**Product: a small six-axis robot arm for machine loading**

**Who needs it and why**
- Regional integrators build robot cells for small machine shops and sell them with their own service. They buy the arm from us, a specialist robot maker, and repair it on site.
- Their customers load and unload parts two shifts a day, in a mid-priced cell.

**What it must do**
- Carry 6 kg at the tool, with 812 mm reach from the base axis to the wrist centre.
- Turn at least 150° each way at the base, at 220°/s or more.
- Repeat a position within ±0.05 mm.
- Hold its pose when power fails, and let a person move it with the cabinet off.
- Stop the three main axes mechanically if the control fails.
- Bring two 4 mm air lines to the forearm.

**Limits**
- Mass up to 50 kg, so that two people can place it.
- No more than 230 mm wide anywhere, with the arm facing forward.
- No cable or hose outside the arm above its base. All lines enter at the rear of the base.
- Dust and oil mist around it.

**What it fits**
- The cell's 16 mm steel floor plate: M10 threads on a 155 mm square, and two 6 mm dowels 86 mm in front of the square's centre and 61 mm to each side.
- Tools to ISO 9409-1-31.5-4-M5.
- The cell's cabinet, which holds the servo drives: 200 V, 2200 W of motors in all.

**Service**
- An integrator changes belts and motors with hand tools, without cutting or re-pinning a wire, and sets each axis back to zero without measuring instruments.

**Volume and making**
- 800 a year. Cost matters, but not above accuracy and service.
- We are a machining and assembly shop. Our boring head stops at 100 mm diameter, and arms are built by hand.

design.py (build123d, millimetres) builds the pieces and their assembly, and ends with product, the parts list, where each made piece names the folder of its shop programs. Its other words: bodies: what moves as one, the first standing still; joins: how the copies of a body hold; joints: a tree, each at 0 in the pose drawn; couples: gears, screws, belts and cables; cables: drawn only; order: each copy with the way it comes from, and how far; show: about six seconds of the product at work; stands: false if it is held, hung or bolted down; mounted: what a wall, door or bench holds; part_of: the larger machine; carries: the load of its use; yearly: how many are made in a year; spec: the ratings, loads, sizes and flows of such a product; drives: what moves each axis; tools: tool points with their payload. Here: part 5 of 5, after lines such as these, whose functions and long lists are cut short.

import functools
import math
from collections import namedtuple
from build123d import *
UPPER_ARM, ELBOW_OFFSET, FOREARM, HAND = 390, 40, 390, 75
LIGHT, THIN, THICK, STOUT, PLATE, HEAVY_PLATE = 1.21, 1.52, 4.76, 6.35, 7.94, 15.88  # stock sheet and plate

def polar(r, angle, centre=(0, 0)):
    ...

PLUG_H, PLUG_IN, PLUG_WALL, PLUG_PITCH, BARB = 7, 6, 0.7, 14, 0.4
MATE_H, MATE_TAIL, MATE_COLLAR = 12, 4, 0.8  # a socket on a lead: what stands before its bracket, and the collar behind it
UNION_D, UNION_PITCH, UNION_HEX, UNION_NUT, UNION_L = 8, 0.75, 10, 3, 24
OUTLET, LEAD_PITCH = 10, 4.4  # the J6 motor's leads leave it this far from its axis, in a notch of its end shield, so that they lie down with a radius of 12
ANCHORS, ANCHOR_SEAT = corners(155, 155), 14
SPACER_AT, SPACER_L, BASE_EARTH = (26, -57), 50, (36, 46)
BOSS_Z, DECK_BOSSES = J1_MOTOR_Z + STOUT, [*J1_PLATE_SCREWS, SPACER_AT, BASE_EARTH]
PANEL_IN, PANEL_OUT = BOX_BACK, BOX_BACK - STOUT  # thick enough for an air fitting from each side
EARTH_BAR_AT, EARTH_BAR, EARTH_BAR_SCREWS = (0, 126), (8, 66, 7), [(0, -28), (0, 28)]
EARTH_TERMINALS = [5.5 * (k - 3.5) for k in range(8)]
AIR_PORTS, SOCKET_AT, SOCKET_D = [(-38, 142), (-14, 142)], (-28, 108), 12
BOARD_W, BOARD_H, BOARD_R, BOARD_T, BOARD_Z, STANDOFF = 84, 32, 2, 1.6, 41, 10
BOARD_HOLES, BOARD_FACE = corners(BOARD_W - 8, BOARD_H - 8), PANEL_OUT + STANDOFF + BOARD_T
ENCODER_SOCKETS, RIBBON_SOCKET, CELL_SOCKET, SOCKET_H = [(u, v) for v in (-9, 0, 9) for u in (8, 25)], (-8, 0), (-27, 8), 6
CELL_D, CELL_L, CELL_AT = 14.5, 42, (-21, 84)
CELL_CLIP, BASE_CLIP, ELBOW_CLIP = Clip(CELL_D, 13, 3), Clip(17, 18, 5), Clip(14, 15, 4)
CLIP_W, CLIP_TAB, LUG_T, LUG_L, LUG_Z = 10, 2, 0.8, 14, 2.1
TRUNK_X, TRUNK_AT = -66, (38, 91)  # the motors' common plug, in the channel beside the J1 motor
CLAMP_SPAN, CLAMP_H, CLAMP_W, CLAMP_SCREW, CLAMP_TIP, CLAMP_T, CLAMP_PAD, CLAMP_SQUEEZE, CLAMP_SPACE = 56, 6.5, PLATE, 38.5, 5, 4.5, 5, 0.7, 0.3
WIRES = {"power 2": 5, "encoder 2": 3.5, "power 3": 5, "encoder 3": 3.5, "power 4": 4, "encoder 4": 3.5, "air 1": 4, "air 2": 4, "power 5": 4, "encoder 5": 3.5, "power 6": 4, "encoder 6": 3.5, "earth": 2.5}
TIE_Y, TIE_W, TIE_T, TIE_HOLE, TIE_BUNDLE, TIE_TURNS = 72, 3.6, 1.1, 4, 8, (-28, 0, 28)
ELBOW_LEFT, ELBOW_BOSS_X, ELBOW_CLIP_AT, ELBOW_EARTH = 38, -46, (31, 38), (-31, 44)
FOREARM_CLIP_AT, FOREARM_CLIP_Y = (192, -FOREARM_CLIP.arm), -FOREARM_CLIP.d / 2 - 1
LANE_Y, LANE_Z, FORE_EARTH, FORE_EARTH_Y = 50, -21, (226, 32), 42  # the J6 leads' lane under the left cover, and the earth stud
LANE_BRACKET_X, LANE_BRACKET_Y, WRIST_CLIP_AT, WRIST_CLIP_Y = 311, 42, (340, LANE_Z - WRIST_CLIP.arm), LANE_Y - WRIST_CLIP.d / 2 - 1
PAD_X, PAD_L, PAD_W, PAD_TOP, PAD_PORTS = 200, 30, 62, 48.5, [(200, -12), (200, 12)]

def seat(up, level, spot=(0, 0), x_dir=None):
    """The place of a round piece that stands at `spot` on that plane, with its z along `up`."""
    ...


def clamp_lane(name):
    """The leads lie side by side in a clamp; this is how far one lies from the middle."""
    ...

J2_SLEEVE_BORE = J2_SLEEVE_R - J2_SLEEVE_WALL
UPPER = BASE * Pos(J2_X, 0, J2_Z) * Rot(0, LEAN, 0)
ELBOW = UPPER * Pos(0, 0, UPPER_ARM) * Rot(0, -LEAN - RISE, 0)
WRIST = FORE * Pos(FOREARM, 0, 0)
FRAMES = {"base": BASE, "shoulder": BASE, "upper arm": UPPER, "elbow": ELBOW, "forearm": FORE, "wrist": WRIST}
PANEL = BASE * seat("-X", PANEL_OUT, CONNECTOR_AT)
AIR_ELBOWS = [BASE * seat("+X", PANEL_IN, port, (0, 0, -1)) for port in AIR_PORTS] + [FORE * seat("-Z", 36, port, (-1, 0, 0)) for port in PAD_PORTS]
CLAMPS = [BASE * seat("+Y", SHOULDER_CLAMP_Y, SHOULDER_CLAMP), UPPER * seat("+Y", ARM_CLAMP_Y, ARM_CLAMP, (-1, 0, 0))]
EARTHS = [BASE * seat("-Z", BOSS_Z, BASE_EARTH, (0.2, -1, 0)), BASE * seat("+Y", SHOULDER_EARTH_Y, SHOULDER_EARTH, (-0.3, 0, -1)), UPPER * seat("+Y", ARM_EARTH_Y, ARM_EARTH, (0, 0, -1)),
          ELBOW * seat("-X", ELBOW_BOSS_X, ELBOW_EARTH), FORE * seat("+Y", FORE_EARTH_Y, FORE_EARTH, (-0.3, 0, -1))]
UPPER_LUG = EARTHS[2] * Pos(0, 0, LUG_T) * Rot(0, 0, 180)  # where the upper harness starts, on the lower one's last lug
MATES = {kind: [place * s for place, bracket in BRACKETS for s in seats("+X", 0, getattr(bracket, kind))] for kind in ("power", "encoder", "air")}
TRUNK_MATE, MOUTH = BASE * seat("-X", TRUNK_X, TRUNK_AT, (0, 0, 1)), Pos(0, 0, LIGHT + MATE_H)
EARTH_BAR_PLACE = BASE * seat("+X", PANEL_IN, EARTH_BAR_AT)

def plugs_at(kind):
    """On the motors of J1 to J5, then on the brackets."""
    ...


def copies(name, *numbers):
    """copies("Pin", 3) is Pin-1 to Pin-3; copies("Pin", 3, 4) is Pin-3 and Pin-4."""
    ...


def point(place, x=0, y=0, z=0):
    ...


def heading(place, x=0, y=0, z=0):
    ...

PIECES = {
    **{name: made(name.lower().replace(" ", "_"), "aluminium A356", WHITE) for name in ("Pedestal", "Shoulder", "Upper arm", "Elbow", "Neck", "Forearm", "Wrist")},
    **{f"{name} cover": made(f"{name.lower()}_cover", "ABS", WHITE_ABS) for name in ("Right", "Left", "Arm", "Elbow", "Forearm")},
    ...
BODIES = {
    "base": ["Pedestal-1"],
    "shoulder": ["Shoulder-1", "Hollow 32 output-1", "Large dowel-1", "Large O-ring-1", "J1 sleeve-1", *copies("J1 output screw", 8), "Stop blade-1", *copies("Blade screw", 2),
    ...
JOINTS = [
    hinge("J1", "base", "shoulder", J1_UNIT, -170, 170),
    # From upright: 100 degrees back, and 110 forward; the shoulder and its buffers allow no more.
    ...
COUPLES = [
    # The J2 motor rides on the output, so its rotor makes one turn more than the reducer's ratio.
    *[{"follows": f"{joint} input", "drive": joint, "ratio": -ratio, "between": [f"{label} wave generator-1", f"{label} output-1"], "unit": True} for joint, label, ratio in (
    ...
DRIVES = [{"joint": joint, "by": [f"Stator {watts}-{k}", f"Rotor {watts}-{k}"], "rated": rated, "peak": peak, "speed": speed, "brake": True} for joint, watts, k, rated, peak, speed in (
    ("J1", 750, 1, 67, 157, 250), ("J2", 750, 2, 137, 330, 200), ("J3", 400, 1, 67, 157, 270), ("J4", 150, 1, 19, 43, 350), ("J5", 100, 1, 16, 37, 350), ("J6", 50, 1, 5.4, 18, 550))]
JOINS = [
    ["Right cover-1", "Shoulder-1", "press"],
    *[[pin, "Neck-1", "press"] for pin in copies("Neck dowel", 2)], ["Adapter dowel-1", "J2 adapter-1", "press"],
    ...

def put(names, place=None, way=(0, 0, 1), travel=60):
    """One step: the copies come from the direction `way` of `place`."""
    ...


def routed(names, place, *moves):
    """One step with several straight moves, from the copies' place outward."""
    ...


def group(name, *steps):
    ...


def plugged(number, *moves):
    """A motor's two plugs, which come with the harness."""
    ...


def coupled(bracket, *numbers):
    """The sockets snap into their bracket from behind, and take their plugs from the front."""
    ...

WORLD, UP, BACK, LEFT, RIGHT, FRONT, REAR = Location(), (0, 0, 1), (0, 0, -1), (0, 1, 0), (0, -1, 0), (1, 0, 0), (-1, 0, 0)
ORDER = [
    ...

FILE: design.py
    # The two harnesses come pinned and tested, and are threaded here, plugs first: the lower from the pedestal to the arm's bracket, the upper from there to the forearm.
    # The ties are drawn tight at a mark on the leads while the J2 sleeve is still in the hand; it then slides into the stub with them.
    group("J2 sleeve", put("J2 sleeve-1"), {"put": copies("Cable tie", 3), "in_place": "tied"}), put("@J2 sleeve", WORLD, LEFT), put(copies("Sleeve screw", 3), WORLD, LEFT),
    plugged(1, (0, 0, -40)), plugged(2, (0, 0, -40)), plugged(3, (0, 0, -70)), plugged(4, (0, 0, -40)), plugged(5, (0, 0, -40)),
    group("arm bracket", put("Arm bracket-1"), *[step for k in (1, 2) for step in (put(f"Air union-{k}", UPPER), put(f"Union nut-{k}", UPPER, BACK))]),
    put("@arm bracket", WORLD, LEFT), put("Forearm bracket-1", WORLD, LEFT), put(copies("Bracket screw", 4), WORLD, LEFT), *coupled(0, 1, 2, 3), *coupled(1, 4),
    *[step for k in (1, 2) for step in (group(f"clamp {k}", put(f"Harness clamp-{k}"), put(f"Clamp pad-{k}", WORLD, RIGHT)), put(f"@clamp {k}", WORLD, LEFT))], put(copies("Clamp screw", 4), WORLD, LEFT),
    put(["Forearm clip-1", "Wrist clip-1", *copies("Earth lug", 2, 3), "Earth lug-5"], WORLD, LEFT, 90), put("Earth lug-6", WORLD, LEFT),
    put([*copies("Clip screw", 2, 3), *copies("Earth screw", 2, 3), "Earth screw-5"], WORLD, LEFT, 90),
    put(["Elbow clip-1", "Earth lug-4"], ELBOW, REAR), put(["Elbow clip screw-1", "Earth screw-4"], ELBOW, REAR),
    put(["Spacer-1", "Earth lug-1"], WORLD, BACK, 170), put(["Base clip-1", "Earth screw-1"], WORLD, BACK, 170), put("Base clip screw-1", WORLD, BACK, 130),
    group("rear panel", put("Rear panel-1"), put(copies("Standoff", 4), WORLD, REAR), put(["Connector-1", "Brake release socket-1"], WORLD, REAR), put(copies("Connector screw", 4), WORLD, REAR),
          put(["Socket nut-1", "Junction board-1", "Earth bar-1", *copies("Air elbow", 2)], WORLD, FRONT), put([*copies("Board screw", 4), *copies("Earth bar screw", 2)], WORLD, FRONT),
          group("cell", put("Cell clip-1"), put("Cell-1", WORLD, RIGHT)), put("@cell", WORLD, FRONT), put("Clip screw-1", WORLD, FRONT)),
    group("trunk plug", put("Trunk socket-1"), put("Trunk plug-1", WORLD, REAR)), put("@trunk plug", WORLD, REAR, 80),
    put("Panel gasket-1", WORLD, REAR), put("@rear panel", WORLD, REAR), put(copies("Panel screw", 4), WORLD, REAR),
    put("Hood-1", WORLD, REAR), put("Latch-1", PANEL, LEFT), put("Latch-2", PANEL, RIGHT), put(copies("Gland", 2), WORLD, REAR),
    put("Bottom plate-1", WORLD, BACK), put(copies("Bottom screw", 6), WORLD, BACK),
    put(copies("Buffer", 2), WORLD, FRONT), put(copies("Buffer screw", 4), WORLD, FRONT), put("Buffer-3", WORLD, REAR), put(copies("Buffer screw", 5, 6), WORLD, REAR),
    put(["Arm gasket-1", "Forearm gasket-1"], WORLD, RIGHT), put(["Right cover-1", "Arm cover-1", "Forearm cover-1"], WORLD, RIGHT),
    put(["Right cover screw-1", *copies("Arm cover screw", 6), *copies("Forearm cover screw", 5)], WORLD, RIGHT),
    put(["Left gasket-1", "Arm gasket-2", "Forearm gasket-2"], WORLD, LEFT), put(["Left cover-1", "Arm cover-2", "Forearm cover-2"], WORLD, LEFT),
    put([*copies("Left cover screw", 5), *copies("Arm cover screw", 7, 12), *copies("Forearm cover screw", 6, 10)], WORLD, LEFT),
    put("Elbow gasket-1", ELBOW, REAR), put("Elbow cover-1", ELBOW, REAR), put(copies("Elbow cover screw", 4), ELBOW, REAR),
    *[routed([f"Anchor bolt-{k}"], WORLD, (0, 0, 40), (x, y, 0)) for k, (x, y) in enumerate(ANCHORS, 1)],
]

# ================================================================ the harness
# The cabinet, which is not part of the arm, feeds it through the heavy connector:
#   motor rail    200 V three-phase from six servo drives behind the cabinet's breaker; each limits its current to its joint's peak torque and a margin:
#                 6 A for J1 and J3, 9 A for J2, 3 A for J4, J5 and J6
#   brake rail    24 V, 2.2 A in all, fused, one relay output for each brake
#   encoder rail  5 V, 0.9 A, by the ribbon and the junction board's 1.5 A fuse
#   backup rail   3.6 V, 0.3 mA, from the cell through a diode and 100 ohms on the junction board, to the encoders' turn counters
# Motor n and brake n hang on drive n and relay n by "power n": U, V, W and the brake pair, 0.5 mm2 for J1 to J3 and 0.25 mm2 for J4 to J6, and a 0.75 mm2 earth core.
# The six earth cores end on the earth bar. From it a 1.5 mm2 lead runs from stud to stud through pedestal, shoulder, upper arm, elbow and forearm; the J6 motor earths the wrist.
# Encoder n reaches drive n's RS-485 input by "encoder n" (5 V, 0 V, backup, and a screened data pair), socket n of the board, and the screened twisted pairs of the ribbon.
# The screens meet on the board, whose standoffs earth them. Of the connector's 72 contacts the motors and brakes take 30, and the ribbon 16 at the other end of the insert.
# The release socket feeds 24 V to the brakes by the release lead, one at a time, so that the arm can be moved with the cabinet off; 7 more contacts take that lead to the brake relays.
# The stop button on the cabinet opens both safe-torque-off channels of all six drives, and drops the brake relays. There is no fan.
# Each lead is loose, greased ETFE cores in a braided sleeve, as inside such arms: where a joint twists it, the cores only slide and bow.
# Power and encoder leads share no plug inside the arm. Plugs and sockets carry the numbers of their joints. The harness parts in three places, with no contact drawn:
#   behind the rear panel (trunk plug, board, air elbows, earth bar), after which the J1 belt slips over its end;
#   at the arm's bracket (six plugs, two unions, the earth stud): the upper part is then drawn into the elbow to change the J4 belt, the lower out of the J2 stub to change the J2 motor;
#   at the forearm's bracket, for the J6 motor.
SHEATH = {"power": "orange rubber", "encoder": "green rubber", "air": "blue plastic", "earth": "#9bb31e plastic"}
FREE, GRIPPED = (0, 2.2), (0, 1.6)  # a round bundle as it lies, and in a clip


def via(body, at, ahead, across=None):
    """A place on a cable's way, in the body's own frame; the cable runs along its z."""
    return body, FRAMES[body] * Location(Plane(origin=at, x_dir=across, z_dir=ahead))


def into(body, place):
    """The end of a cable that enters against the place's z."""
    return body, place * Rot(180, 0, 0)


def round_j2(body, angle, r, y, dive=0):
    """A place on a circle round J2, at an angle from the upper arm toward its front; the cable runs toward the arm and dives to its right."""
    return body, UPPER * Rot(0, angle, 0) * Location(Plane((0, y, r), (0, 0, -1), (-math.cos(math.radians(dive)), -math.sin(math.radians(dive)), 0)))


def bundled(name, first, *stations):
    """A wire's lane through the stations (place, rows, pitch) that it shares with all wires from `first` on; with no rows the bundle is round."""
    wires, lanes = list(WIRES)[list(WIRES).index(first):], []
    for (body, place), rows, pitch in stations * (name in wires):
        if rows:
            column, row = divmod(wires.index(name), rows)
            lane = (column - (math.ceil(len(wires) / rows) - 1) / 2) * pitch, (row - (rows - 1) / 2) * pitch
        else:
            rank = wires[::-1].index(name)
            lane = polar(pitch * math.sqrt(rank + 0.5), 137.5 * rank)
        lanes.append((body, place * Pos(*lane, 0)))
    return lanes


def clamped(name, body, clamp):
    """A lead dips onto the clamp's seat, under its groove."""
    ahead = math.copysign(1, heading(FRAMES[body].inverse() * clamp, y=1)[2])
    return [(body, clamp * Location(Plane((clamp_lane(name), k * ahead * CLAMP_W, WIRES[name] / 2 + abs(k)), z_dir=(0, ahead, k / 4)))) for k in (-1, 0, 1)]


def trunk_ends(n):
    """Where motor n's lead enters the trunk plug, and where it leaves the socket."""
    return [into("base", TRUNK_MATE * Pos(6 * (n - 3.5), 0, z)) for z in (LIGHT + MATE_H + PLUG_H, -MATE_TAIL)]


def air_port(k):
    return AIR_ELBOWS[k] * Pos(11, 0, 8) * Rot(0, 90, 0)

def source(kind, n):
    """From the rear panel into the channel beside the J1 motor."""
    if kind == "power":
        return trunk_ends(n)[1:]
    if kind == "encoder":
        y, z = ENCODER_SOCKETS[n - 1][0], BOARD_Z + ENCODER_SOCKETS[n - 1][1]
        return [via("base", (BOARD_FACE + SOCKET_H, y, z), FRONT), via("base", (-72, 32 + y / 3, z + 4 * (n > 1)), (1, 0.35, 0.4 * (n > 1)))]
    x, z = PANEL_IN + 20 - 4.5 * n, 121 - 3 * n
    return [("base", air_port(n - 1)), via("base", (x, AIR_PORTS[n - 1][0] + 16, z), LEFT), via("base", (x, 24, z), LEFT), via("base", (-84, 38 + 5 * n, z), FRONT), via("base", (-58, 38 + 5 * n, z - 1), (1, 0, -0.2))]


# The harness lies in a loop round the pedestal's front, which gives the slack to lift the rear panel off. From its clip it climbs in a free coil through J1.
LOOP_Z, LOOP_Y = BOSS_Z - SPACER_L - BASE_CLIP.d / 2 - 1, SPACER_AT[1] + BASE_CLIP.arm
SERVICE_LOOP = [(via("base", (x, y, LOOP_Z), ahead, BACK), *FREE) for x, y, ahead in ((28, 49, FRONT), (63, 14, RIGHT), (63, -9, RIGHT))]


def through_j1(name):
    coil = [((-4, -14, 64), (0, 1, -0.3)), ((20, 12, 62), (1, 0, 0.2)), ((42, -8, 82), (0, -1, 0.7)), ((22, -27, 103), (-1, 0, 0.6)), ((2, -12, 122), (-0.3, 0.8, 0.8))]
    return bundled(name, "power 2", *[(via("base", (SPACER_AT[0] + side * CLIP_W / 2, LOOP_Y, LOOP_Z), REAR, BACK), *GRIPPED) for side in (1, -1)],
                   *[(via("base", at, ahead, Vector(ahead).cross(Vector(UP)).cross(Vector(ahead)) * -1), *FREE) for at, ahead in coil],
                   *[(via(body, (0, 0, z), UP, LEFT), *FREE) for body, z in (("base", 150), ("shoulder", 216))],
                   (via("shoulder", (0, 32, 246), LEFT, BACK), *FREE), (via("shoulder", (0, 70, 250), (0, 1, 0.4), FRONT), 2, 5))


def through_j2(name):
    """From the shoulder's clamp in a hairpin, which pays out over J2's range, to its tie in the sleeve; from there on it lies still in the arm."""
    rank, corner = list(WIRES).index(name), (TIE_BUNDLE - WIRES[name]) / 2
    tie, fan = min(rank // 4, 2), 6.3 * (rank - 6)
    aside, out = [(-1, 1), (-1, -1), (1, -1), (1, 1), (0, 0)][rank - 4 * tie]
    r = J2_SLEEVE_BORE - TIE_BUNDLE / 2 + out * corner
    angle = 180 + TIE_TURNS[tie] + math.degrees(aside * corner / r)
    hairpin = [((-38, 90.5, 328), UP, FRONT), ((-20, 90.5, 347), FRONT, BACK), ((0, 90.5, 331), (0.3, 0, -1), (-1, 0, -0.3))]
    return [*clamped(name, "shoulder", CLAMPS[0]), *bundled(name, "power 2", *[(via("shoulder", *station), 4, 4.2) for station in hairpin]),
            round_j2("upper arm", angle, r, TIE_Y, 90), round_j2("upper arm", angle, r + 1.8, 58, 90),
            *[round_j2("upper arm", 150 + fan, 44, 38, 10)] * (rank > 1), *[round_j2("upper arm", 122 + fan / 2.5, 51, 37, 10)] * (rank > 4)]


def up_the_arm(name):
    """Round the J2 motor, up the beam and out under the left arm cover."""
    return [*bundled(name, "power 3", *[(round_j2("upper arm", *station), 6, 4.2) for station in ((98, 56, 23, 10), (68, 58.5, 20))], (via("upper arm", (20, 22, 110), UP, REAR), *FREE)),
            *bundled(name, "power 4", (via("upper arm", (22, 52, 180), (0, 1, 0.7), REAR), *FREE))]


def through_j3(name):
    """From the upper arm's clamp through the stub to the clip in the elbow."""
    x = ELBOW_BOSS_X - ELBOW_CLIP.d / 2 - 1
    return clamped(name, "upper arm", CLAMPS[1]) + bundled(
        name, "power 4", (via("upper arm", (0, 87, UPPER_ARM - 22), UP, REAR), *FREE),
        *[(via(body, at, RIGHT, REAR), *FREE) for body, at in (("upper arm", (0, 66, UPPER_ARM)), ("elbow", (0, 48, 0)))], (via("elbow", (-22, 29, 4), (-1, 0, 0.3), LEFT), *FREE),
        *[(via("elbow", (x, ELBOW_CLIP_AT[0] - ELBOW_CLIP.arm, ELBOW_CLIP_AT[1] + side * CLIP_W / 2), UP, LEFT), *GRIPPED) for side in (-1, 1)])


def through_j4(name):
    """From the elbow through the sleeve to the clip in the forearm."""
    return [*bundled(name, "air 1", (via("elbow", (20, 0, ELBOW_OFFSET), FRONT, LEFT), *FREE), (via("forearm", (125, 0, 0), FRONT, LEFT), *FREE)),
            *bundled(name, "power 5", *[(via("forearm", (FOREARM_CLIP_AT[0] + side * CLIP_W / 2, 0, 0), FRONT, LEFT), 0, 1.4) for side in (-1, 1)])]


def lower_trunk(name):
    return [*bundled(name, "power 2", *SERVICE_LOOP), *through_j1(name), *through_j2(name), *up_the_arm(name)] if name in WIRES else []


def upper_trunk(name):
    return [*through_j3(name), *bundled(name, "air 1", (via("elbow", (-35, 10, 60), (1, -0.2, 0), (0.2, 1, 0)), 0, 2)), *through_j4(name)]


def branch(kind, n):
    """From the trunk to a motor's plug or an air port."""
    if kind == "air":
        return [via("forearm", (172, 0.9 * PAD_PORTS[n - 1][1], 19), (1, 0, 0.9)), into("forearm", air_port(n + 1))]
    k = int(kind == "encoder")
    ways = {1: [via("base", (-30, 42, 60 - 24 * k), (1, 0, -0.9 + 0.5 * k)), via("base", (6 + 5 * k, 14, 22), RIGHT)],
            2: [round_j2("upper arm", 112, 39, 45 - 5 * k), round_j2("upper arm", 86 - 7 * k, 37.3, 62, -75), round_j2("upper arm", 68 - 7 * k, 37, 85, -40), round_j2("upper arm", 34 - 18 * k, 48, 90)],
            4: [via("elbow", (-63 - k, 10 - 6 * k, 56), (-1, -0.6 - 0.6 * k, 0))],
            6: [via("forearm", (258, LANE_Y, LANE_Z - 7 + 5 * k), FRONT)]}
    plug = plugs_at(kind)[n - 1 if n < 6 else -1]
    return [*ways.get(n, []), into(("base", "upper arm", "upper arm", "elbow", "forearm", "forearm")[n - 1], plug * Pos(0, 0, PLUG_H))]


def cable(d, finish, places, cores=1):
    return {"d": d, "finish": finish, "cores": cores, "through": [[body, point(place), heading(place, z=1)] for body, place in places]}


def wire(name, d):
    """Its lengths from plug to plug: on the rear panel, in the lower harness and in the upper one."""
    kind, n = name.split()[0], int(name[-1])
    lower = source(kind, n) + lower_trunk(name)
    lengths = [[via("base", (PANEL_IN, TRUNK_AT[0], 80 + 5 * n), FRONT), trunk_ends(n)[0]]] if kind == "power" else []
    if kind == "air" or n > 3:
        mate, mouth = (MATES[kind][n - 1], UNION_L - MATE_TAIL) if kind == "air" else (MATES[kind][n - 4], LIGHT + MATE_H + PLUG_H)
        lengths += [[*lower, into("upper arm", mate * Pos(0, 0, mouth))], [into("upper arm", mate * Pos(0, 0, -MATE_TAIL)), *upper_trunk(name), *branch(kind, n)]]
    else:
        lengths.append(lower + branch(kind, n))
    return [cable(d, SHEATH[kind], places, 1 if kind == "air" else 6) for places in lengths]


def wrist_lead(kind, side):
    """The J6 motor's own lead: from its socket and its clip it lies in a free loop of 350 mm round the J5 stub, and the wrist's bush grips it."""
    y, z, turn = LANE_Y + 2, side * LEAD_PITCH / 2, 300
    held = [into("forearm", MATES[kind][-1] * Pos(0, 0, -MATE_TAIL)), *[via("forearm", (WRIST_CLIP_AT[0] + k * CLIP_W / 2, LANE_Y, LANE_Z + 0.9 * z), FRONT) for k in (-1, 1)]]
    loop = [via("forearm", (x, y + z, v), ahead) for x, v, ahead in ((FOREARM, -25, FRONT), (FOREARM + 25, 0, UP), (FOREARM, 26, REAR), (turn, 29, REAR), (turn - 13, 16, BACK))]
    inward = [via("forearm", (turn, y + z, 3), FRONT), via("forearm", (FOREARM - 15, 57, z), FRONT), via("forearm", (FOREARM, 42, z), RIGHT)]
    return cable(WIRES[f"{kind} 6"], SHEATH[kind], [*held, *loop, *inward, *[via("wrist", (0, v, z), RIGHT) for v in (36, OUTLET)]], 6)


def cell_lead(end, finish):
    x, y, z = PANEL_IN + 1 + CELL_D / 2, CELL_AT[0] + end * CELL_L / 2, BOARD_Z + CELL_SOCKET[1]
    return cable(1, finish, [via("base", (x, y, CELL_AT[1]), (0, end, 0)), via("base", (x + 2, y + 3.6 * end, CELL_AT[1] - 5), BACK),
                             via("base", (BOARD_FACE + SOCKET_H + 5, CELL_SOCKET[0] - end, z + 6), BACK), via("base", (BOARD_FACE + SOCKET_H, CELL_SOCKET[0] - end, z), REAR)])


def earth_leads():
    """From the bar to the pedestal's stud by the service loop, and on from link to link."""
    bodies = "base", "shoulder", "upper arm", "elbow", "forearm"
    bar = [EARTH_BAR_PLACE * Pos(0, EARTH_TERMINALS[k], EARTH_BAR[2] - 4) for k in (5, 7)]
    starts = [("base", bar[0]), *[(body, lug * seat("+X", LUG_L - 4, (1.4, LUG_Z))) for body, lug in zip(bodies, (*EARTHS[:2], UPPER_LUG, EARTHS[3]))]]
    ends = [into(body, lug * seat("+X", LUG_L - 4, (-1.4, LUG_Z))) for body, lug in zip(bodies, EARTHS)]
    ways = [[via("base", (-105, 12, 132), LEFT), via("base", (-100, 42, 122), (0.5, 0.8, -0.6)), via("base", (-72, 50, 104), (1, 0, -0.4)), *bundled("earth", "power 2", *SERVICE_LOOP), via("base", (54, -24, 100), (-0.4, 0, 1))],
            [via("base", (58, -18, 112), (0.3, -0.6, -1))] + through_j1("earth") + [via("shoulder", (28, 80, 251), (1, 0, -0.3))],
            [via("shoulder", (32, 83, 250), REAR), via("shoulder", (23, 82, 260), (0.1, 0, 1)), *through_j2("earth"), *up_the_arm("earth"), via("upper arm", (-14, 68, 214), (-1, 0, 0.8))],
            [*through_j3("earth"), via("elbow", (-52, 5, 54), RIGHT)],
            through_j4("earth")]
    link = [("base", bar[1]), via("base", (-104, 10, 143), LEFT), via("base", (PANEL_IN, 20, 141), REAR)]
    return [cable(WIRES["earth"], SHEATH["earth"], places) for places in (link, *[[start, *way, end] for start, way, end in zip(starts, ways, ends)])]


CABLES = [
    *[length for name, d in {"power 1": 5, "encoder 1": 3.5, **WIRES}.items() if name != "earth" for length in wire(name, d)],
    wrist_lead("power", -1), wrist_lead("encoder", 1), *earth_leads(),
    # the ribbon, the release lead and the cell's two leads
    cable(1, "grey plastic", [via("base", (PANEL_IN, 16, 70), FRONT), via("base", (-104, 10, 61), BACK), via("base", (-102, RIBBON_SOCKET[0], BOARD_Z + 7), BACK),
                              via("base", (BOARD_FACE + SOCKET_H, RIBBON_SOCKET[0], BOARD_Z), REAR)], 16),
    cable(2.5, "black rubber", [via("base", (PANEL_IN + 6, *SOCKET_AT), FRONT), via("base", (-103, -18.5, SOCKET_AT[1]), LEFT), via("base", (-103, 8, SOCKET_AT[1]), LEFT),
                                via("base", (PANEL_IN, 18, SOCKET_AT[1]), REAR)], 7),
    cell_lead(1, "red plastic"), cell_lead(-1, "black plastic"),
]

product = {
    "name": "Six-axis industrial arm, 6 kg, 812 mm",
    "yearly": 800,
    "pieces": PIECES, "bodies": BODIES, "joints": JOINTS, "couples": COUPLES, "drives": DRIVES, "joins": JOINS, "cables": CABLES, "order": ORDER,
    "tools": [{"on": "Tool flange-1", "at": point(WRIST, HAND), "payload_kg": 6}],
    "carries": [{"on": ["Tool flange-1"], "newtons": 60}],
    "stands": False, "mounted": ["Pedestal-1", *copies("Anchor bolt", 4)], "part_of": "robot cell with its floor plate and control cabinet",
    "show": [{"move": {"J1": 60, "J2": 65, "J3": 20, "J5": 60}, "seconds": 1.5}, {"move": {"J2": 30, "J3": 5, "J5": 85, "J6": 90}, "seconds": 0.8},
             {"move": {"J1": -115, "J4": 180, "J5": -85, "J6": -270}, "seconds": 1.6}, {"move": {"J2": 70, "J3": 15, "J5": -60}, "seconds": 0.9},
             {"move": {"J1": 0, "J2": 0, "J3": 0, "J4": 0, "J5": 0, "J6": 0}, "seconds": 1.5}],
    "spec": {"grams": 41000, "volts": 200, "watts": 2200, "mates": [["Tool flange-1", "PCD 31.5"]]},
}
